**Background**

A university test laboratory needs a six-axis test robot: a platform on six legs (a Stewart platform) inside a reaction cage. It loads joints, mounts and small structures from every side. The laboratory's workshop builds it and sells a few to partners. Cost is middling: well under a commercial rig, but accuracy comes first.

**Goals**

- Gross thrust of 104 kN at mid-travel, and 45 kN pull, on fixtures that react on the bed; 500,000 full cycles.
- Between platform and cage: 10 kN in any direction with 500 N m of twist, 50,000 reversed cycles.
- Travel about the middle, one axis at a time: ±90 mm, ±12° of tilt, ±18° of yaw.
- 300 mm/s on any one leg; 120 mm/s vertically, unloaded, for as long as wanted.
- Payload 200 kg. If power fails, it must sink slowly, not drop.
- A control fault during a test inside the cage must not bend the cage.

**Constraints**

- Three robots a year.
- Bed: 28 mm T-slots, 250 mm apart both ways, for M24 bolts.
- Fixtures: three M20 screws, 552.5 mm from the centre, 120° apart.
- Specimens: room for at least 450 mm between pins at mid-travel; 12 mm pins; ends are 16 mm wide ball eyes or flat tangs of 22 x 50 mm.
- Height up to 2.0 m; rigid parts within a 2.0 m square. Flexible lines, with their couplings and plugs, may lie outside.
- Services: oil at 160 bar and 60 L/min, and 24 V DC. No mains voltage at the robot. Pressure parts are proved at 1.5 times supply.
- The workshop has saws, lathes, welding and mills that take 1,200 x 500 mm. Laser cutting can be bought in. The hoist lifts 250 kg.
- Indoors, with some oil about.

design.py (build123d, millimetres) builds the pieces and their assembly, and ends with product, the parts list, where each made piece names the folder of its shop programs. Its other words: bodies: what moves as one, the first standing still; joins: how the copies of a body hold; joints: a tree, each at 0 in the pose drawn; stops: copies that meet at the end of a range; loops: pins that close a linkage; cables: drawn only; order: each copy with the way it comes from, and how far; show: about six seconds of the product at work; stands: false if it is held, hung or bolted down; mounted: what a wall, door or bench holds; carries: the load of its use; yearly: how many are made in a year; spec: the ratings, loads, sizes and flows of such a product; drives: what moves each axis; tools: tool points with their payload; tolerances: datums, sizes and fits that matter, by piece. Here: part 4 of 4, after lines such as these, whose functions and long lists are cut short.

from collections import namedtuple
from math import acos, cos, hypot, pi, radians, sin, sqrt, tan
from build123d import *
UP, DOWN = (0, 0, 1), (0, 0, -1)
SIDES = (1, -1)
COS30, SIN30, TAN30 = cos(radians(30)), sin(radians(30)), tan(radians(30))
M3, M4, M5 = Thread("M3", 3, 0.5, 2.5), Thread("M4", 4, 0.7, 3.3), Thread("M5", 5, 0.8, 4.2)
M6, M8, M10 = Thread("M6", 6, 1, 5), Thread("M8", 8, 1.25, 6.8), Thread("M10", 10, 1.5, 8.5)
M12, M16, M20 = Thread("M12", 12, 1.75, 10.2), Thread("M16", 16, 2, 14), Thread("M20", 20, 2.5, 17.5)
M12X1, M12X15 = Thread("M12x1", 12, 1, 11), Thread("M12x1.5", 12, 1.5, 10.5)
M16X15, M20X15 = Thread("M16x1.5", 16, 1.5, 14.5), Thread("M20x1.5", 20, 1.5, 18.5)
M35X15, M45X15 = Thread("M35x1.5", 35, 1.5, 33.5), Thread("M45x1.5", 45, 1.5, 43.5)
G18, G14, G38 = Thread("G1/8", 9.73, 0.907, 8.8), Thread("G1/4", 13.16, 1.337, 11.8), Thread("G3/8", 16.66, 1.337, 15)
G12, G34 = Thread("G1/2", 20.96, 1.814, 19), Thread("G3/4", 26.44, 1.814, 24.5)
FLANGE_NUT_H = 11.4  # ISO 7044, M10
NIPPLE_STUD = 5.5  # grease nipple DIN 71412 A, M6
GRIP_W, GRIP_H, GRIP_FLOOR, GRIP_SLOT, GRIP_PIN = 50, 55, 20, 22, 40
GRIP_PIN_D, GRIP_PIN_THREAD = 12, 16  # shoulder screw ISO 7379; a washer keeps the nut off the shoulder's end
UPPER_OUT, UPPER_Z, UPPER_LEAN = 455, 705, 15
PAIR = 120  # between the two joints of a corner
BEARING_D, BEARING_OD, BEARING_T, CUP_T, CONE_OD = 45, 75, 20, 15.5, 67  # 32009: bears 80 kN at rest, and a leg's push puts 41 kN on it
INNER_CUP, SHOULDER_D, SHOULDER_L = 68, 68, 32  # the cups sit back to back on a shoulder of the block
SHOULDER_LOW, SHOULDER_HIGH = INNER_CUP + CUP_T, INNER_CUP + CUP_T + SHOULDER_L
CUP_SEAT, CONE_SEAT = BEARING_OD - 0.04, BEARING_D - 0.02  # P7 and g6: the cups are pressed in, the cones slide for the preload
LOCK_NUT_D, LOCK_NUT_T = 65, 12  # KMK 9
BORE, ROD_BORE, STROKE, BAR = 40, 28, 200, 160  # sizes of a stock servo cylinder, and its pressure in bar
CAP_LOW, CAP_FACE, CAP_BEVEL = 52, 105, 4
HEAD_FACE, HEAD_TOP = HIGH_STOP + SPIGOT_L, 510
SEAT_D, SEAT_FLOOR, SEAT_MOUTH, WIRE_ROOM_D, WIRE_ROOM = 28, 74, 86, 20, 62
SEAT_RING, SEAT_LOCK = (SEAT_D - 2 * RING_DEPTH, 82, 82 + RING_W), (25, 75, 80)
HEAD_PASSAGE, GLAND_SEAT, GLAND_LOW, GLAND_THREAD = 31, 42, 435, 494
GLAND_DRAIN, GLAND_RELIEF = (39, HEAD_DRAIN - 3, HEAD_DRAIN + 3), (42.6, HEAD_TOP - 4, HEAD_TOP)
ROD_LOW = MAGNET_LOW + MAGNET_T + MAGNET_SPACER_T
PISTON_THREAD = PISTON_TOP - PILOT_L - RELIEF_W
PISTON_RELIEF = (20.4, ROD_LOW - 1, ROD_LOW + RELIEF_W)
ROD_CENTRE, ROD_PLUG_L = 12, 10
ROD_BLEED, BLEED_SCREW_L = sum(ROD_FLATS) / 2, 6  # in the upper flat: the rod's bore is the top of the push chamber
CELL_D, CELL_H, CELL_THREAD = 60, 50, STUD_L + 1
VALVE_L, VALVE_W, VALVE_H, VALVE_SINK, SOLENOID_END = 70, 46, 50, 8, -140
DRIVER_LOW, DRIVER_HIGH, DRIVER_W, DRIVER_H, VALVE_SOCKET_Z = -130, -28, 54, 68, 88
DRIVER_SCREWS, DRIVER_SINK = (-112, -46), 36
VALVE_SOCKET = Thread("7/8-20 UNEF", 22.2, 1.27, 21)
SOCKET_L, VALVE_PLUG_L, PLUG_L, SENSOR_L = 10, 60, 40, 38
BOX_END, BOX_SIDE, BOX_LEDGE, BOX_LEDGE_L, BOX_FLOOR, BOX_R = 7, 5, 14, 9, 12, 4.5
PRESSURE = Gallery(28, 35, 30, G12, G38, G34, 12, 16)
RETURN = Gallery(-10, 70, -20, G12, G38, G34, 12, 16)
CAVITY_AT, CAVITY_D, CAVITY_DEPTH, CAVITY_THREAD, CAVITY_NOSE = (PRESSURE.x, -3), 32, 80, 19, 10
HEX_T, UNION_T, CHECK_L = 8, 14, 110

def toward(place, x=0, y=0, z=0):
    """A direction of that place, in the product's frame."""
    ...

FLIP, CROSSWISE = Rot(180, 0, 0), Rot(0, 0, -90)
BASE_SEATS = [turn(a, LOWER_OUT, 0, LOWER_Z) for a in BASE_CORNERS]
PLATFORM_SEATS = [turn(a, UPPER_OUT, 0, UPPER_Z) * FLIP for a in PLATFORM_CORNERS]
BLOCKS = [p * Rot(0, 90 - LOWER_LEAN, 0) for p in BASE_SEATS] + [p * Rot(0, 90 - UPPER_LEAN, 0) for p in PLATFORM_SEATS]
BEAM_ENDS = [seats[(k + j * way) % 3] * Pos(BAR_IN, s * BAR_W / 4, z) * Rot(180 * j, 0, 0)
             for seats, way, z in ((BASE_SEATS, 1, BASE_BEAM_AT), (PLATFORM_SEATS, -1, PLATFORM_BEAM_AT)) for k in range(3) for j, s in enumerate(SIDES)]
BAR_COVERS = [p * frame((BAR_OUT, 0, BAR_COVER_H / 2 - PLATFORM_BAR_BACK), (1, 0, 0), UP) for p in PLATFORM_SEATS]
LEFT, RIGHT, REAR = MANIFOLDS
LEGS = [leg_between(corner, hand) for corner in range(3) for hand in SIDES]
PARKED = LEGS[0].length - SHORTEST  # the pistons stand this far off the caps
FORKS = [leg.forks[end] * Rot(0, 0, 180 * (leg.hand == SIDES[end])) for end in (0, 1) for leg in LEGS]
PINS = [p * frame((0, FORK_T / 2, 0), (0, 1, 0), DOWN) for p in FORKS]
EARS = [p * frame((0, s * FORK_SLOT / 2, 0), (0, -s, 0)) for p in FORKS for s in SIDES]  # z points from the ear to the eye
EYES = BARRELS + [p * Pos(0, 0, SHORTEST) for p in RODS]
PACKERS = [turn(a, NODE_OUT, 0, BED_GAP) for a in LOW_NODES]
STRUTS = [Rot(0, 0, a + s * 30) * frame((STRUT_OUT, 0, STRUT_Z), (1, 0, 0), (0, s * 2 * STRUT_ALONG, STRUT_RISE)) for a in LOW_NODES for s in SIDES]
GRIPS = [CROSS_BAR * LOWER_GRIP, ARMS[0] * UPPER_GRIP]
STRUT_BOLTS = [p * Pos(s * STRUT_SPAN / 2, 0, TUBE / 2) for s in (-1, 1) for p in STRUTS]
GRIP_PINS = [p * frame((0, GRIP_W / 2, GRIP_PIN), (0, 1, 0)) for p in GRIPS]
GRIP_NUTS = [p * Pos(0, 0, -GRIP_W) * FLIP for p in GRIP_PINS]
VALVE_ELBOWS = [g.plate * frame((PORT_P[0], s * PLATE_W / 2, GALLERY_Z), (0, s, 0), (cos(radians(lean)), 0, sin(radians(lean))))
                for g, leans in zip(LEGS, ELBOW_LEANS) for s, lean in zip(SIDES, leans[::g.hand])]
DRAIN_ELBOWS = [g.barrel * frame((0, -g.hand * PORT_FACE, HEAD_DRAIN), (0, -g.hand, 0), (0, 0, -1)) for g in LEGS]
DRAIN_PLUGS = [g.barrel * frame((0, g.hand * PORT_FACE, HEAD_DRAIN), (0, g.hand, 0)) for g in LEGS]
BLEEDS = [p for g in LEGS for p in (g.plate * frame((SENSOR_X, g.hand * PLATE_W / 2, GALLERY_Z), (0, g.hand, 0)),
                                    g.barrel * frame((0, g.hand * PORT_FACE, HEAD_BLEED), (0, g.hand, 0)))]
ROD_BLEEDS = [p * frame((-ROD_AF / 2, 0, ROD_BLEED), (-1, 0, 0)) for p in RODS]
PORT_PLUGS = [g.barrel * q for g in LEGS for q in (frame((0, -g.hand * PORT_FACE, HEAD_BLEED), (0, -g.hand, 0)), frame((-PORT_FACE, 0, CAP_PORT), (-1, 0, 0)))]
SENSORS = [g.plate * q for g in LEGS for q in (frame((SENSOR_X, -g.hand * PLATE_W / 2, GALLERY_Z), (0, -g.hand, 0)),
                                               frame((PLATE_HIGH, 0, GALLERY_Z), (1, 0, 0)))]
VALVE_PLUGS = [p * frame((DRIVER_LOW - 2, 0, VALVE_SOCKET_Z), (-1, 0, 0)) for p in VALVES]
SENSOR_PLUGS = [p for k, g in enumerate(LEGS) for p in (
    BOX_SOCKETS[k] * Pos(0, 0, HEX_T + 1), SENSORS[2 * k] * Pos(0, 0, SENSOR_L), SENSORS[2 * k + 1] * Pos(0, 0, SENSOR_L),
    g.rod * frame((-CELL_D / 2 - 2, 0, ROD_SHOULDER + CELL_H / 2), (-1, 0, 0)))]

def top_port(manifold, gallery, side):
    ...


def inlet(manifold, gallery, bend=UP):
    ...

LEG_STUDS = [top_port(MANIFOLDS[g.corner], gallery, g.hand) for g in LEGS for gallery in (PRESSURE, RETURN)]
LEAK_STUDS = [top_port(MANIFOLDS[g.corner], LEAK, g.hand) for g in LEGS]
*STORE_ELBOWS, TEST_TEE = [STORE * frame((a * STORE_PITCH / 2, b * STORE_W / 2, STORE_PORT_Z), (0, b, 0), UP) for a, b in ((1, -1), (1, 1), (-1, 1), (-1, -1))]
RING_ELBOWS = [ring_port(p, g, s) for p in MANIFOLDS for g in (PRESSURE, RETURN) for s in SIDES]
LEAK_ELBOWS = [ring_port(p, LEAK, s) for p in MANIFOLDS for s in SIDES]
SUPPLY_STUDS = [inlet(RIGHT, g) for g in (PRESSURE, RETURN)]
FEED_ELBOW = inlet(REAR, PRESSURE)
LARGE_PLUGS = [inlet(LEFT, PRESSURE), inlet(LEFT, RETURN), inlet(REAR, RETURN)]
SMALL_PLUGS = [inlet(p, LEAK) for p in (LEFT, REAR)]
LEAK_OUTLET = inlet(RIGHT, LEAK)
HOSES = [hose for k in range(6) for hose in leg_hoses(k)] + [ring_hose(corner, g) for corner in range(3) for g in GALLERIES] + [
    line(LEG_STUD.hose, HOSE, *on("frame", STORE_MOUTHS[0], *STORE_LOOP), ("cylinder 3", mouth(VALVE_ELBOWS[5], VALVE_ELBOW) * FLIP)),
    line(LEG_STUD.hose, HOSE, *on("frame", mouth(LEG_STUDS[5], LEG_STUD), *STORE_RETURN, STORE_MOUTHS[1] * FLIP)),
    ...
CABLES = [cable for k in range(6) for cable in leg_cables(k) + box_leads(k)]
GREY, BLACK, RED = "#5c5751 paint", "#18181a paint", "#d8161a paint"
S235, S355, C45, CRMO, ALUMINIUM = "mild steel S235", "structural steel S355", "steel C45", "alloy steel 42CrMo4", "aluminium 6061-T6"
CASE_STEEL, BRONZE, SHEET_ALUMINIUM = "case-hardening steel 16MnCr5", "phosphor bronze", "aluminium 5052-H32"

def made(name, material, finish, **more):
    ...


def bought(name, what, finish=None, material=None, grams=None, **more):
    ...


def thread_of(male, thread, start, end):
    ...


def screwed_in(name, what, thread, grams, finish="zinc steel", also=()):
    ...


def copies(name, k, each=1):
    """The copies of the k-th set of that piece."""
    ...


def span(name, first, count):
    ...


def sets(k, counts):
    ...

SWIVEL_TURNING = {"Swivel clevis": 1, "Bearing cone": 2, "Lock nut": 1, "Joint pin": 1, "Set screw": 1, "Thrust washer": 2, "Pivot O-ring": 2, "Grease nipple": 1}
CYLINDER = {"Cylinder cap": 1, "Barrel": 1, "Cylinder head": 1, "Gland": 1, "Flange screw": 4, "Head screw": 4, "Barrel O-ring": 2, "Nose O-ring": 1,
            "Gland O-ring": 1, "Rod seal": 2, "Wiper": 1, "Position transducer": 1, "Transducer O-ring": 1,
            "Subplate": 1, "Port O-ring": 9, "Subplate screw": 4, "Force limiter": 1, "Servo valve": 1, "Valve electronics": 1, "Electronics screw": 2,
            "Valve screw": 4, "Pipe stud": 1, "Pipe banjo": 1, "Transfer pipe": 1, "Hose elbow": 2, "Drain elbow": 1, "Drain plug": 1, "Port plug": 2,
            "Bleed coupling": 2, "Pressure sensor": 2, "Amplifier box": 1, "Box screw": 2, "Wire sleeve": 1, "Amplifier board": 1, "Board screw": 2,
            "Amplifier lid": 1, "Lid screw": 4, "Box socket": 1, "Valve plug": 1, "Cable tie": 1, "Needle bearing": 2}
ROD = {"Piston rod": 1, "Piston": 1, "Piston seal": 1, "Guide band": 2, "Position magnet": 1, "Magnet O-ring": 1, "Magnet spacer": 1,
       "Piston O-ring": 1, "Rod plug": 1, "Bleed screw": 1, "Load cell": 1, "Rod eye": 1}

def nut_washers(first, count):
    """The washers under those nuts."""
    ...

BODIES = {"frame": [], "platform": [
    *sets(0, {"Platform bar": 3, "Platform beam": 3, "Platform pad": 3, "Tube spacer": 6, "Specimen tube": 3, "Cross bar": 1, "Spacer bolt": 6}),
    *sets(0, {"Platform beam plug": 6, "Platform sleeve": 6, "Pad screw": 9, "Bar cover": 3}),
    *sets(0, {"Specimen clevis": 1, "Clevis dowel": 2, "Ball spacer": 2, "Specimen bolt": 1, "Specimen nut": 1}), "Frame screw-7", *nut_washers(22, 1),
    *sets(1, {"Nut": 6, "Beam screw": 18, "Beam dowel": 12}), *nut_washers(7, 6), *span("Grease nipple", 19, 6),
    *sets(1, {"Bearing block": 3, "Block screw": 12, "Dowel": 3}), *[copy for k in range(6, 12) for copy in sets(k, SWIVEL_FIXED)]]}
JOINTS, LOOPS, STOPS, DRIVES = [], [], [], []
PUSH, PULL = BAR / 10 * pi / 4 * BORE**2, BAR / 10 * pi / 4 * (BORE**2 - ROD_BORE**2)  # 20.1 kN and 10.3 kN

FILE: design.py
# A cylinder has no overload: "rated" is its pull and "peak" its push. Swivels and pins have no stops of their own; their ranges
# are what the legs ask of them, with a margin
for k, leg in enumerate(LEGS):
    n, (low, high) = k + 1, leg.forks
    BODIES[f"lower clevis {n}"], BODIES[f"upper clevis {n}"] = sets(k, SWIVEL_TURNING), sets(k + 6, SWIVEL_TURNING)
    BODIES[f"cylinder {n}"] = sets(k, CYLINDER) + span("Sensor plug", 4 * k + 1, 3) + [f"Set screw-{n + 12}"]
    BODIES[f"rod {n}"] = sets(k, ROD) + copies("Needle bearing", k + 6, 2) + [f"Sensor plug-{4 * n}"]
    JOINTS += [
        {"name": f"lower swivel {n}", "type": "hinge", "on": "frame", "moves": f"lower clevis {n}", "at": (low * Pos(0, 0, INNER_CUP)).position,
         "axis": toward(low, z=1), "range": [-25, 25]},
        {"name": f"lower pin {n}", "type": "hinge", "on": f"lower clevis {n}", "moves": f"cylinder {n}", "at": low.position,
         "axis": toward(low, y=1), "range": [-25, 25]},
        {"name": f"leg {n}", "type": "turn-slide", "on": f"cylinder {n}", "moves": f"rod {n}", "at": (leg.barrel * Pos(0, 0, GLAND_LOW)).position,
         "axis": toward(leg.barrel, z=1), "range": [-PARKED, STROKE - PARKED]},
        {"name": f"upper pin {n}", "type": "hinge", "on": f"rod {n}", "moves": f"upper clevis {n}", "at": high.position, "axis": toward(high, y=1),
         "range": [-30, 30]}]
    swivel = {"at": (high * Pos(0, 0, INNER_CUP)).position, "axis": toward(high, z=1)}
    if k == 0:  # the first leg carries the platform in the tree; the other five close loops
        JOINTS += [{"name": "upper swivel 1", "type": "hinge", "on": "upper clevis 1", "moves": "platform", **swivel, "range": [-30, 30]}]
    else:
        LOOPS += [{"between": ["platform", f"upper clevis {n}"], **swivel, "at": (high * Pos(0, 0, z)).position}
                  for z in (INNER_CUP, SHOULDER_HIGH + CUP_T)]  # one swivel, as its two bearings
    STOPS += [{"joint": f"leg {n}.slide", "at": at, "between": [f"Piston-{n}", f"{end}-{n}"]}
              for at, end in ((-PARKED, "Cylinder cap"), (STROKE - PARKED, "Cylinder head"))]
    DRIVES += [{"joint": f"leg {n}.slide", "by": [f"Barrel-{n}", f"Piston-{n}"], "rated": round(PULL, -2), "peak": round(PUSH, -2), "speed": 300}]

# MIG welds. Each weldment (six beams, specimen frame, crown cross) is stress relieved at 580 C, and faced, reamed and tapped after that.
# The crown arms are bevelled from above and below and welded right through; the weld fills the bevels, which aren't drawn
JOINS = [[plug, f"{beam}-{k + 1}", "weld"] for beam in ("Base beam", "Platform beam") for k in range(3) for plug in copies(f"{beam} plug", k, 2)]
JOINS += [["Cross bar-1", f"Specimen tube-{n}", "weld"] for n in (1, 3)]
JOINS += [[f"Crown arm-{n}", other, "weld"] for n in (1, 2, 3, 4) for other in ("Crown hub-1", f"Crown post-{n}")]
JOINS += [[needle, f"Cylinder cap-{k + 1}" if k < 6 else f"Rod eye-{k - 5}", "press"] for k in range(12) for needle in copies("Needle bearing", k, 2)]
JOINS += [[ring_, f"Bearing block-{(g.corner if k < 6 else 3 + g.top) + 1}", "press"] for k, g in enumerate(2 * LEGS)
          for ring_ in sets(k, {"Bearing cup": 2, "Dust wiper": 1})]
JOINS += [[f"Dowel-{n + first}", f"{bar}-{n}", "press"] for first, bar in ((0, "Base bar"), (3, "Platform bar")) for n in (1, 2, 3)]
JOINS += [[dowel_, seat, "press"] for k, seat in enumerate(("Cross bar-1", "Crown hub-1")) for dowel_ in copies("Clevis dowel", k, 2)]
BEAM_PLUGS = span("Base beam plug", 1, 6) + span("Platform beam plug", 1, 6)
JOINS += [[dowel_, plug, "press"] for k, plug in enumerate(BEAM_PLUGS) for dowel_ in copies("Beam dowel", k, 2)]
JOINS += [[dowel_, f"Base bar-{k + 1}", "press"] for k in range(3) for dowel_ in copies("Foot dowel", k, 2)]
JOINS += [[pin, seat, "press"] for k, seat in enumerate(span("Top rail", 1, 2) + 2 * ["Right top rail-1"] + span("Crown post", 1, 4))
          for pin in copies("Crown pin", k, 2)]
JOINS += [[f"Bar cover-{n}", f"Platform bar-{n}", "glue"] for n in (1, 2, 3)]  # oil-proof acrylic tape
JOINS += [join for n in range(1, 7) for join in ([f"Wire sleeve-{n}", f"Cylinder cap-{n}", "press"], [f"Cable tie-{n}", f"Barrel-{n}", "tie"])]
# Thread locker. The gland, the rod plug and every screw in a tapped hole get it too, without a join of their own
JOINS += [[f"{a}-{n}", f"{b}-{n}", "glue"] for n in range(1, 7) for a, b in (("Rod eye", "Load cell"), ("Load cell", "Piston rod"), ("Piston", "Piston rod"))]
# A union nut drives each cutting ring into the pipe, and can be undone
JOINS += [[f"Transfer pipe-{n}", f"{end}-{n}", "crimp"] for n in range(1, 7) for end in ("Pipe stud", "Pipe banjo")]


def put(what, way=UP, travel=150):
    return {"put": [what] if isinstance(what, str) else what, "from": way, "travel": travel}


def each_along(names, places, travel):
    """Screws, nuts and fittings, each along its own axis."""
    return [put(name, toward(place, z=1), travel) for name, place in zip(names, places)]


def group(name, steps, way=UP, travel=150):
    return [{"group": name, "steps": steps}, put("@" + name, way, travel)]


def cylinder_steps(k):
    leg, n = LEGS[k], k + 1
    up, out, side = toward(leg.barrel, z=1), toward(leg.barrel, x=1), toward(leg.box, x=1)
    one = lambda name, j=0, each=1: copies(name, k, each)[j]
    needles = lambda j: [put(name, toward(EYES[j], y=s), 40) for name, s in zip(copies("Needle bearing", j, 2), SIDES)]
    steps = [put(one("Cylinder cap")), *needles(k)]
    steps += group(f"transducer {n}", [put(one("Position transducer")), put(one("Transducer O-ring"), -up, 15)], up, 50)
    steps += [put(f"Set screw-{n + 12}", -side, 35), put(one("Barrel O-ring", 0, 2), up, 260), put(one("Barrel"), up, 260),
              put(copies("Flange screw", k, 4), -up, 70)]
    steps += group(f"piston {n}", [
        put(one("Piston")), *[put(one(name), up, 50) for name in ("Magnet O-ring", "Position magnet", "Magnet spacer")],
        *group(f"rod {n}", [put(one("Piston rod")), put(one("Piston O-ring"), -up, 30), put(one("Rod plug"), up, 20)], up, 50),
        put(one("Piston seal"), -up, 30), put(one("Guide band", 0, 2), -up, 15), put(one("Guide band", 1, 2), up, 15)], up, 270)
    steps += group(f"head {n}", [put(one("Cylinder head")), put(one("Barrel O-ring", 1, 2), -up, 15)], up, 240)
    steps += [put(copies("Head screw", k, 4), up, 160)]
    steps += group(f"gland {n}", [
        put(one("Gland")), put(one("Rod seal", 0, 2), -up, 25), put(one("Rod seal", 1, 2), up, 30), put(one("Wiper"), up, 15),
        put(one("Gland O-ring"), -up, 55), put(one("Nose O-ring"), -up, 15)], up, 160)
    steps += [put(one("Load cell"), up, 40)] + group(f"eye {n}", [put(one("Rod eye")), *needles(k + 6)], up, 40)
    steps += each_along([one("Bleed screw")], ROD_BLEEDS[k:], 15)
    steps += [put(one("Pipe banjo"), out, 30), put(one("Transfer pipe"), up, 30)]
    steps += group(f"subplate {n}", [put(one("Subplate")), put(one("Pipe stud"), -up, 30), put(one("Port O-ring", 0, 9), -out, 10)], up, 200)
    steps += [put(copies("Subplate screw", k, 4), out, 60), put(copies("Port O-ring", k, 9)[1:5], out, 10), put(one("Force limiter"), out, 30),
              put(copies("Port O-ring", k, 9)[5:], out, 10), put(one("Servo valve"), out, 30), put(copies("Valve screw", k, 4), out, 100),
              put(one("Valve electronics"), out, 30), put(copies("Electronics screw", k, 2), out, 80)]
    for name, places, each in (("Pressure sensor", SENSORS, 2), ("Bleed coupling", BLEEDS, 2), ("Port plug", PORT_PLUGS, 2),
                               ("Drain plug", DRAIN_PLUGS, 1), ("Drain elbow", DRAIN_ELBOWS, 1), ("Hose elbow", VALVE_ELBOWS, 2)):
        steps += each_along(copies(name, k, each), places[k * each:], 60)
    steps += [put(one("Wire sleeve"), side, 40), put(one("Amplifier box"), side, 30), put(copies("Box screw", k, 2), side, 80),
              put(one("Amplifier board"), out, 40), put(copies("Board screw", k, 2), out, 40),
              put(one("Box socket"), side, 20), put(one("Amplifier lid"), out, 30), put(copies("Lid screw", k, 4), out, 20)]
    for j in (k, k + 6):
        pin = toward(PINS[j], z=1)
        for name in ("Thrust washer", "Pivot O-ring"):  # greased, in the eye's recesses
            steps += each_along(copies(name, j, 2), [p * FLIP for p in EARS[2 * j:2 * j + 2]], 10)
        steps += [put(f"Swivel clevis-{j + 1}", toward(FORKS[j], z=1), 60), put(f"Joint pin-{j + 1}", pin, 80),
                  put(f"Set screw-{j + 1}", toward(FORKS[j], z=-1), 25), put(f"Grease nipple-{j + 1}", pin, 15)]
    return steps


def block_steps(b, swivels):
    out = toward(BLOCKS[b], z=1)
    steps = [put(f"Bearing block-{b + 1}")]
    for j in swivels:
        inner, outer = zip(copies("Bearing cup", j, 2), copies("Bearing cone", j, 2))
        steps += [put(list(inner), -out, 40), put(f"Dust wiper-{j + 1}", -out, 10), put(list(outer), out, 40)]
    return steps


def closing_steps(b, swivels):
    out = toward(BLOCKS[b], z=1)
    return [put([copy for j in swivels for copy in copies(name, j, each)], out, 40)
            for name, each in (("Lock nut", 1), ("Bearing cover", 1), ("Cover screw", 4))] + [put([f"Grease nipple-{j + 13}" for j in swivels], out, 15)]


def block_screws(b):
    """The screws hold the block while its dowel is driven, and are tightened after it."""
    return [put(names, toward(BLOCKS[b], x=-1), 110) for names in (copies("Block screw", b, 4), f"Dowel-{b + 1}")]


def strut_bolts(first):
    return [step for k in range(first, first + 6) for step in each_along([f"Strut sleeve-{k + 1}", f"Washer-{k + 7}", f"Frame bolt-{k + 7}"],
                                                                         3 * [STRUT_BOLTS[k]], 140)]


def ring_steps(part, first, seats, corner_steps):
    """Base or platform: three beams get their plugs and dowels, and each corner slides onto two of them from outside."""
    ends = list(enumerate(BEAM_ENDS))[first:first + 6]
    steps = [put(span(f"{part} beam", 1, 3))] + [put(BEAM_PLUGS[j], toward(p, COS30, -SIN30), 80) for j, p in ends]
    steps += [put(copies("Beam dowel", j, 2), toward(p, x=1), 20) for j, p in ends]
    for k, seat in enumerate(seats):
        steps += group(f"{part.lower()} corner {k + 1}", [put(f"{part} bar-{k + 1}"), *corner_steps(k)], toward(seat, x=1), 60)
    return steps + [put(copies("Beam screw", j, 3), toward(p, x=1), 125) for j, p in ends]


def foot_steps(k):
    return [put(copies(name, k, each), DOWN, 50) for name, each in (("Foot dowel", 2), ("Foot", 1), ("Foot screw", 8))]


def pad_steps(k):
    return [put(f"Platform pad-{k + 1}"), put(copies("Pad screw", k, 3), DOWN)]


def specimen_steps(j):
    return [put(copies("Ball spacer", j, 2), toward(GRIPS[j], z=1), 30),
            *each_along([f"Specimen bolt-{j + 1}", *nut_washers(22 + j, 1), f"Specimen nut-{j + 1}"], [GRIP_PINS[j], GRIP_NUTS[j], GRIP_NUTS[j]], 80)]


ORDER = group("base", [
    *ring_steps("Base", 0, BASE_SEATS, foot_steps),
    put(span("Bottom rail", 1, 3), DOWN), put(span("Crush sleeve", 1, 6)), put(span("Base bolt", 1, 6), DOWN), put(nut_washers(1, 6)),
    put(span("Nut", 1, 6)), put(span("Lower node", 1, 3)), put(span("Frame screw", 1, 6), DOWN), put(span("Packer", 1, 3), DOWN),
    put(span("Packer screw", 1, 6), DOWN)])
ORDER += [put(f"Node shim-{k + 1}", toward(p, x=1)) for k, p in enumerate(PACKERS)]
ORDER += [put(span("Manifold", 1, 3)), put(span("Manifold screw", 1, 6)), put("Accumulator block-1"), put(span("Accumulator", 1, 2))]
ORDER += [put(["Cavity plug-1", "Safety valve-1", "Drain valve-1"])]
for name, places in (("Inlet plug", LARGE_PLUGS), ("Leak plug", SMALL_PLUGS), ("Supply stud", SUPPLY_STUDS), ("Feed elbow", [FEED_ELBOW]),
                     ("Test tee", [TEST_TEE]), ("Leak check valve", [LEAK_OUTLET]),
                     ("Leak elbow", LEAK_ELBOWS), ("Ring elbow", RING_ELBOWS), ("Leak stud", LEAK_STUDS), ("Hose stud", LEG_STUDS)):
    ORDER += each_along(span(name, 1, len(places)), places, 20)
ORDER += each_along(span("Hose elbow", 13, 3), STORE_ELBOWS, 20)

for b in range(3):  # each base corner's two legs are built on their bearing block
    pair = [k for k, leg in enumerate(LEGS) if leg.corner == b]
    legs = [step for k in pair for step in group(f"leg {k + 1}", cylinder_steps(k), toward(BLOCKS[b], z=-1), 120)]
    ORDER += group(f"corner {b + 1}", block_steps(b, pair) + legs + closing_steps(b, pair), toward(BLOCKS[b], x=-1), 100)
    ORDER += block_screws(b)
for b in range(3, 6):
    pair = [k + 6 for k, leg in enumerate(LEGS) if leg.top == b - 3]
    ORDER += group(f"upper block {b - 2}", block_steps(b, pair), toward(BLOCKS[b], z=1), 120) + closing_steps(b, pair)
ORDER += group("platform", [
    *ring_steps("Platform", 6, PLATFORM_SEATS, pad_steps), *each_along(span("Bar cover", 1, 3), BAR_COVERS, 20),
    put(span("Tube spacer", 1, 6)), put("Specimen tube-2"),
    *group("specimen frame", [put(["Specimen tube-1", "Specimen tube-3"]), put("Cross bar-1")]),
    put(span("Spacer bolt", 1, 6)), put(span("Clevis dowel", 1, 2)), put("Specimen clevis-1"), put("Frame screw-7"), put(span("Platform sleeve", 1, 6), DOWN),
    put(nut_washers(7, 6), DOWN), put(span("Nut", 7, 6), DOWN), *specimen_steps(0)])
ORDER += [step for b in range(3, 6) for step in block_screws(b)]
ORDER += each_along(span("Valve plug", 1, 6), VALVE_PLUGS, 15) + each_along(span("Sensor plug", 1, 24), SENSOR_PLUGS, 15)
ORDER += [{"put": span("Cable tie", 1, 6), "in_place": "tied"}]
ORDER += each_along(span("Strut", 1, 6), STRUTS, 150) + strut_bolts(0)
ORDER += [put(span("Upper node", 1, 3))] + strut_bolts(6)
ORDER += group("crown", [
    put(span("Top rail", 1, 2) + ["Right top rail-1"]), put(span("Crown pin", 1, 8)), put(span("Crown beam", 1, 2)),
    *group("crown cross", [put("Crown hub-1"), put(span("Crown arm", 1, 4), DOWN), put(span("Crown post", 1, 4)), put(span("Clevis dowel", 3, 2), DOWN),
                           put("Specimen clevis-2", DOWN), put("Frame screw-8", DOWN), *specimen_steps(1), put(span("Crown pin", 9, 8), DOWN)]),
    put(span("Washer", 19, 9)), put(span("Crown bolt", 1, 4) + span("Post bolt", 1, 4) + ["Hanger screw-1"]),
    put(nut_washers(13, 9), DOWN), put(span("Nut", 13, 9), DOWN)])
ORDER += [put(span("Rail sleeve", 1, 6)), put(span("Washer", 1, 6)), put(span("Frame bolt", 1, 6))]
ORDER += [put(["Supply coupling-1", "Return coupling-1", "Leak coupling-1", "Leak tee-1", "Cabinet connector-1", *span("Cable coupler", 1, 2)])]
ORDER += [{"put": span("Trunk tie", 1, 2), "in_place": "tied"}]


def pose(x=0, y=0, z=0, roll=0, pitch=0, yaw=0):
    """The six strokes that bring the platform there."""
    move = Pos(x, y, UPPER_Z + z) * Rot(roll, pitch, yaw) * Pos(0, 0, -UPPER_Z)
    return {f"leg {k + 1}.slide": round(((move * g.seats[1]).position - g.seats[0].position).length - g.length, 1) for k, g in enumerate(LEGS)}


MID = 115  # platform lift at mid-stroke
# At 160 bar and mid-stroke the legs push 104 kN and pull 53 kN; that is for fixtures on the three pads, which react on the bed.
# The platform bears that a million times, and +-45 kN without limit.
PAD_FORCE, SPECIMEN_FORCE = 104000, 10000
BEARING = "tapered roller bearing 32009 X, 45 x 75 x 20"
CARTRIDGE_THREAD = [thread_of(True, M35X15, 0, 3 - CAVITY_THREAD)]
M12_SOCKET = lambda z: thread_of(True, M12X1, z, z + SOCKET_L)

product = {
    "name": "Servo-hydraulic hexapod test robot (Stewart platform) in an octahedral reaction cage",
    "yearly": 3,
    "pieces": {
        **made("Bottom rail", S355, GREY), **made("Top rail", S355, GREY), **made("Right top rail", S355, GREY), **made("Strut", S355, GREY),
        **made("Lower node", ALUMINIUM, "#7a756c paint"), **made("Upper node", ALUMINIUM, "#8a857c paint"),
        **made("Crown beam", S355, GREY), **made("Crown hub", S235, "#8a857c paint"), **made("Crown arm", S355, GREY), **made("Crown post", S235, GREY),
        **made("Specimen clevis", CRMO, "steel"), **made("Clevis dowel", C45, "steel"), **made("Ball spacer", C45, "blackened steel"),
        **made("Node shim", S235, "zinc steel"), **made("Platform sleeve", S355, "zinc steel"), **made("Specimen tube", S355, GREY), **made("Cross bar", S235, GREY),
        **made("Tube spacer", S235, "zinc steel"), **made("Crush sleeve", S355, "zinc steel"), **made("Packer", ALUMINIUM, "#8a857c paint"),
        **made("Strut sleeve", C45, "blackened steel"), **made("Rail sleeve", C45, "blackened steel"),
        **made("Foot", S235, BLACK), **made("Base bar", ALUMINIUM, BLACK), **made("Base beam", S355, BLACK),
        **made("Base beam plug", S355, BLACK), **made("Platform beam plug", S355, BLACK), **made("Bar cover", SHEET_ALUMINIUM, BLACK),
        **made("Platform bar", C45, BLACK), **made("Platform beam", S355, "#2c2b2a paint"), **made("Platform pad", S235, "steel"),
        **made("Bearing block", C45, "blackened steel"), **made("Bearing cover", C45, "blackened steel"),
        **made("Swivel clevis", CRMO, "blackened steel"),  # like the specimen clevis, from bar that is quenched and tempered to 30 HRC
        **made("Joint pin", CASE_STEEL, "steel"), **made("Thrust washer", BRONZE, "bronze"),
        **made("Cylinder cap", C45, RED), **made("Barrel", S355, RED), **made("Rod eye", CRMO, RED),
        **made("Cylinder head", C45, RED, threads=[thread_of(False, M45X15, GLAND_THREAD, HEAD_TOP)]),
        **made("Gland", BRONZE, "bronze", threads=[thread_of(True, M45X15, GLAND_THREAD, GLAND_RELIEF[1])]),
        **made("Piston", BRONZE, "bronze", threads=[thread_of(False, M20X15, PISTON_RELIEF[2], PISTON_THREAD)]),  # not magnetic, for the transducer
        **made("Magnet spacer", BRONZE, "bronze"),
        **made("Piston rod", CRMO, "chrome", threads=[thread_of(True, M20X15, ROD_LOW, PISTON_THREAD)]),
        **made("Subplate", C45, "blackened steel"), **made("Transfer pipe", S235, "zinc steel"),
        **made("Amplifier box", ALUMINIUM, RED), **made("Amplifier lid", SHEET_ALUMINIUM, "aluminium"), **made("Amplifier board", "FR4", "green plastic"),
        **made("Manifold", ALUMINIUM, "#1c1c1f anodised"), **made("Accumulator block", C45, "blackened steel"),

        # Screws are class 10.9, in zinc flake, and washers 300 HV. The cage's M12 are tightened to 70 N m on blasted, unpainted faces, those of
        # bearing blocks, platform beams and specimen clevises to 120 N m, and those of the base beams, like all M10, to 55 N m.
        **{name: {"bought": f"ISO4762 {size}", "finish": "zinc steel"} for name, size in {
            "Frame bolt": "M12x80", "Frame screw": "M12x30", "Base bolt": "M12x80", "Spacer bolt": "M12x110", "Crown bolt": "M12x130", "Post bolt": "M12x140",
            "Block screw": "M12x100", "Manifold screw": "M12x120", "Cover screw": "M8x25", "Flange screw": "M8x55", "Head screw": "M8x140",
            "Packer screw": "M8x60", "Subplate screw": "M6x35", "Valve screw": "M5x90", "Electronics screw": "M4x40", "Box screw": "M4x40",
            "Beam screw": "M12x100", "Foot screw": "M10x30", "Pad screw": "M6x35", "Board screw": "M3x8", "Lid screw": "M3x8"}.items()},
        **bought("Hanger screw", "ISO4017 M12x120", "zinc steel"), **bought("Washer", "ISO7089 M12"), **bought("Foot dowel", "ISO2338 10x30"),
        **bought("Beam dowel", "hollow dowel 16 m6 x 12.5 x 14, hardened", "steel", "steel", 8),
        **bought("Crown pin", "slotted spring pin ISO 8752, 10 x 16", "blackened steel", "spring steel", 6),
        **bought("Dowel", "pull dowel pin ISO 8735, 12 m6 x 40, with a vent flat", "steel", "steel", 32),
        **bought("Specimen bolt", "shoulder screw ISO 7379, 12 x 50, M10, class 12.9", "steel", "steel", 70, threads=[
            thread_of(True, M10, -GRIP_W, -GRIP_W - GRIP_PIN_THREAD)]),
        **bought("Nut", "full-height nylon-insert lock nut ISO 7040, M12, class 10", "zinc steel", "steel", 19, threads=[thread_of(False, M12, 0, 14.4)]),
        **bought("Specimen nut", "all-metal lock nut with flange ISO 7044, M10, class 10", "zinc steel", "steel", 13,
                 threads=[thread_of(False, M10, 0, FLANGE_NUT_H)]),
        **bought("Bearing cup", BEARING, "steel", "steel", 125), **bought("Bearing cone", BEARING, "steel", "steel", 215),
        **bought("Needle bearing", "needle bearing NK 20/16, 20 x 28 x 16", "steel", "steel", 27),
        **bought("Lock nut", "self-locking bearing nut KMK 9, M45 x 1.5", "steel", "steel", 150, threads=[thread_of(False, M45X15, 0, LOCK_NUT_T)]),
        **bought("Dust wiper", "wiper ring 53 x 75 x 3, NBR", "black rubber", "rubber NBR", 4),
        **bought("Grease nipple", "grease nipple DIN 71412 A, M6", "zinc steel", "steel", 3, threads=[thread_of(True, M6, 0, -NIPPLE_STUD)]),
        **bought("Set screw", "ISO4026 M5x12"),
        **{f"{name} O-ring": {"bought": f"ORING {bore}x2", "material": "rubber NBR"}  # 90 Shore A; those of the pivots 70
           for name, bore in (("Barrel", 36), ("Nose", 36), ("Gland", 38), ("Transducer", 24), ("Piston", 17.5), ("Magnet", 13), ("Port", 9), ("Pivot", 31))},
        **bought("Piston seal", "piston seal ISO 7425-1 40 x 32.5 x 3.2, PTFE ring on NBR", "black rubber", "rubber NBR", 2),
        **bought("Rod seal", "rod seal ISO 7425-2 28 x 35.3 x 3.2, PTFE ring in NBR", "black rubber", "rubber NBR", 2),
        **bought("Wiper", "rod wiper for a groove ISO 6195 C 28 x 34 x 4, NBR", "black rubber", "rubber NBR", 2),
        **bought("Guide band", "split guide ring 40 x 37 x 6, bronze-filled PTFE", "brown plastic", "PTFE", 5, flexible=True),
        **bought("Position transducer", "magnetostrictive linear position encoder, embedded, 28 mm plug-in head, 300 bar, 200 mm, 5 V 20 mA, 0.5 to 4.5 V",
                 "stainless steel", "stainless steel 304", 150),
        **bought("Wire sleeve", "grommet sleeve 6 x 4 x 35", "black rubber", "rubber NBR", 1),
        **bought("Cable tie", "cable tie 4.8 x 250, cut off", "black plastic", "PA6", 2, flexible=True),
        **bought("Trunk tie", "cable tie 4.8 x 300, cut off", "black plastic", "PA6", 2, flexible=True),
        **bought("Cable coupler", "keyed M12 cable plug and socket, A-coded, 4 poles, 4 A", "nickel", "brass", 40),
        **bought("Leak tee", "tee ISO 8434-1 8L with two hose ends DN6 and a capped test coupling", "zinc steel", "steel", 380),
        **bought("Position magnet", "ring magnet 17.4 x 13.5 x 8", "dark grey plastic", "ferrite", 4),
        **bought("Rod plug", "sealing screw plug DIN 906 M12 x 1.5", "steel", "steel", 7, threads=[thread_of(True, M12X15, 0, ROD_PLUG_L)]),
        **bought("Bleed screw", "socket bleed screw M5 x 6 with bonded seal", "zinc steel", "steel", 3, threads=[thread_of(True, M5, 0, -BLEED_SCREW_L)]),
        **bought("Load cell", "tension and compression load cell 25 kN, 350 ohm bridge, M20 x 1.5", "stainless steel", "stainless steel 304", 750, threads=[
            thread_of(False, M20X15, 0, CELL_THREAD), thread_of(False, M20X15, CELL_H, CELL_H - CELL_THREAD),
            thread_of(True, M12X1, (-CELL_D / 2 - 2, 0, CELL_H / 2), (-CELL_D / 2 - 2 - SOCKET_L, 0, CELL_H / 2))]),
        **bought("Servo valve", "servo-proportional valve ISO 4401-03, 40 L/min, 315 bar, closed when off", "#2a303a paint", "steel", 2200, threads=[
            thread_of(False, M4, (x, 0, VALVE_H), (x, 0, VALVE_H - 10)) for x in DRIVER_SCREWS]),
        **bought("Valve electronics", "plug-on valve driver, 24 V 2 A, command +-10 V", "aluminium", "aluminium", 500, threads=[
            thread_of(True, VALVE_SOCKET, (DRIVER_LOW - 2, 0, VALVE_SOCKET_Z), (DRIVER_LOW - 2 - SOCKET_L, 0, VALVE_SOCKET_Z))]),
        **bought("Valve plug", "keyed 7-pole plug EN 175201-804, 13 A", "aluminium", "aluminium", 60, threads=[thread_of(False, VALVE_SOCKET, 0, SOCKET_L)]),
        **bought("Sensor plug", "keyed M12 plug, A-coded, 4 poles, 4 A", "nickel", "brass", 20, threads=[thread_of(False, M12X1, 0, SOCKET_L)]),
        **bought("Box socket", "keyed M12 panel socket with leads, A-coded, 4 poles, M16 x 1.5", "nickel", "brass", 20,
                 threads=[thread_of(True, M16X15, 0, -BOX_END), M12_SOCKET(HEX_T + 1)]),
        # The piston can raise the rod side to 314 bar.
        **screwed_in("Pressure sensor", "pressure sensor 400 bar, G1/4, 24 V, 4 to 20 mA", G14, 60, "stainless steel", [M12_SOCKET(SENSOR_L)]),
        **screwed_in("Bleed coupling", "test and bleed coupling G1/4 with cap", G14, 70),
        **screwed_in("Pipe stud", "cutting ring fitting ISO 8434-1, 10L x G1/4", G14, 55),
        **screwed_in("Pipe banjo", "cutting ring banjo fitting 10L x G1/4", G14, 110),
        # Each hose fitting is a stud, screwed in first, and a hose end with its union nut, set to any angle; drawn as one
        **screwed_in("Hose elbow", "hose fitting 90 degrees, DN10 x G3/8", G38, 170),
        **screwed_in("Drain elbow", "hose fitting 90 degrees, DN6 x G1/8", G18, 60),
        **screwed_in("Hose stud", "hose fitting straight, DN10 x G3/8", G38, 140, "brass"),
        **screwed_in("Leak stud", "hose fitting straight, DN6 x G1/4", G14, 80),
        **screwed_in("Ring elbow", "hose fitting 60 degrees, DN12 x G1/2", G12, 240, "brass"),
        **screwed_in("Leak elbow", "hose fitting 60 degrees, DN6 x G1/4", G14, 90),
        **screwed_in("Supply stud", "hose fitting straight, DN19 x G3/4", G34, 400),
        **screwed_in("Feed elbow", "hose fitting 90 degrees, DN10 x G3/4", G34, 320),
        **screwed_in("Drain plug", "screw plug DIN 908 G1/8", G18, 8), **screwed_in("Port plug", "screw plug DIN 908 G1/4", G14, 17),
        **screwed_in("Leak plug", "screw plug DIN 908 G3/8", G38, 28), **screwed_in("Inlet plug", "screw plug DIN 908 G3/4", G34, 80),
        **screwed_in("Leak check valve", "check valve G3/8, opens at 0.5 bar, with hose tail DN6", G38, 260),
        **bought("Force limiter", "twin relief valve, sandwich plate ISO 4401-03, A to T and B to T, pilot operated, 60 L/min, 10 to 200 bar, with lock nuts",
                 "blackened steel", "steel", 1300),
        **bought("Cavity plug", "cavity plug, size 10, both ports shut", "blackened steel", "steel", 500, threads=CARTRIDGE_THREAD),
        **bought("Safety valve", "type-tested relief valve cartridge, size 10, sealed at 180 bar", "blackened steel", "steel", 550, threads=CARTRIDGE_THREAD),
        **bought("Drain valve", "needle valve cartridge, size 10, with hand knob", "blackened steel", "steel", 550, threads=CARTRIDGE_THREAD),
        **screwed_in("Test tee", "tee G3/8 with two capped test couplings", G38, 300),
        **bought("Supply coupling", "hose end DN19 with swivel nut ISO 8434-1 20S, M30 x 2, 400 bar", "zinc steel", "steel", 330),
        **bought("Return coupling", "hose end DN19 with swivel nut ISO 8434-1 28L, M36 x 2, 160 bar", "zinc steel", "steel", 370),
        **bought("Leak coupling", "hose end DN6 with swivel nut ISO 8434-1 8L, M14 x 1.5", "zinc steel", "steel", 60),
        **bought("Cabinet connector", "keyed rectangular plug, size 48B, 216 poles, 10 A", "grey paint", "aluminium", 900),
        **screwed_in("Accumulator", "diaphragm accumulator 0.5 L, 210 bar, G1/2", G12, 2000, "#151b3a paint"),  # nitrogen: 100 bar on pressure, 3 on return
    },
    "bodies": BODIES,
    "joins": JOINS,
    "joints": JOINTS,
    "loops": LOOPS,
    "stops": STOPS,
    "drives": DRIVES,
    "tools": [{"on": "Specimen clevis-1", "at": (GRIPS[0] * Pos(0, 0, GRIP_PIN)).position, "payload_kg": 200}],
    # Oil: 160 bar, 60 L/min from the power unit, through the right manifold and the ring hoses (P, T and leak oil) to each valve.
    # That runs two legs at full speed, or all six at 130 mm/s. The ring has 160 bar in every test, at which its accumulator holds 0.19 L.
    # Two cartridges lead from P to T: the accumulators' safety valve in the rear manifold, and in the left one the valve that drains them by
    # hand; the right one's cavity is plugged. Nothing can shut T or the leak line.
    # Rails, all from the control cabinet through its connector, at safe low voltage; no mains reaches the robot:
    #   24 V, 12 A, valve power: 2 A, fused at 2.5 A, to each valve's driver, with command, enable, spool signal and earth in its 7-core cable, 1 mm2.
    #   24 V, fused at 1 A, sensors: two pressure sensors (20 mA each) and the amplifier board (50 mA) of each leg, each on a 4-core cable, 0.34 mm2.
    #   5 V, 20 mA, made on each amplifier board: the position transducer, by three leads through the cap.
    #   10 V, limited to 0.2 A, bridge supply: 29 mA to each load cell, on a 4-core cable with a slack loop for the stroke.
    # Stop button and guard switch (the bed is fenced) act on a safety relay in the cabinet. It cuts the valve power, so that the valves
    # close, and dumps the oil supply and the accumulators; so does a sensor whose signal leaves its range. The platform then settles
    # slowly, by the spools' leakage, until the pistons rest on the caps.
    # Hoses and cables hang freely between their ends and ties; their way points go with the frame or the cylinder
    "cables": HOSES + CABLES,
    "order": ORDER,
    "show": [{"move": move, "seconds": 0.9} for move in (
        pose(z=MID), pose(z=MID + 100), pose(x=100, z=MID), pose(y=-100, z=MID), pose(z=MID, roll=12), pose(z=MID, pitch=12), pose(z=MID, yaw=20), pose())],
    "stands": False,
    # The slotted test bed, with its T-bolts and screws, belongs to the building. It closes the force loop from the cage's nodes to the feet.
    "mounted": [*span("Foot", 1, 3), *span("Node shim", 1, 3), "Accumulator block-1"],
    "carries": [{"on": span("Platform pad", 1, 3), "newtons": 2000}],
    "tolerances": {
        "Barrel": {"features": [{"at": [0, 0, (CAP_FACE + HEAD_FACE) / 2], "size": "H8", "ra": 0.4}]},
        "Cylinder cap": {"features": [{"at": [SEAT_D / 2, 0, SEAT_RING[1]], "size": "H8"}]},
        "Bearing block": {"features": [{"at": [CUP_SEAT / 2, s * PAIR / 2, z], "size": "JS7", "position": 0.03}
                                       for s in SIDES for z in (INNER_CUP + CUP_T / 2, SHOULDER_HIGH + CUP_T / 2)]},
    },
    "spec": {
        "grams": 650000,
        "volts": 24,
        "mates": [["Platform bar-1", "M20"], ["Crown hub-1", "M16"]],  # for fixtures
        "loads": [*[{"in": f"{name}-1", "bar": 1.5 * BAR} for name in ("Barrel", "Transfer pipe", "Manifold")],  # test pressure
                  *[{"on": f"Specimen clevis-{n}", "newtons": SPECIMEN_FORCE, "way": way} for n, way in ((1, DOWN), (2, UP), (2, (0, 1, 0)))],
                  *[{"on": f"Platform pad-{n}", "newtons": round(PAD_FORCE / 3), "way": DOWN} for n in (1, 2, 3)]],
        "flows": [{"of": "oil", "bar": bar, "in": (inlet(RIGHT, g) * Pos(0, 0, -20)).position,
                   "out": (top_port(RIGHT, g, -1) * Pos(0, 0, -18)).position, "bore": 8}
                  for g, bar in ((PRESSURE, BAR), (RETURN, 10))],
    },
}
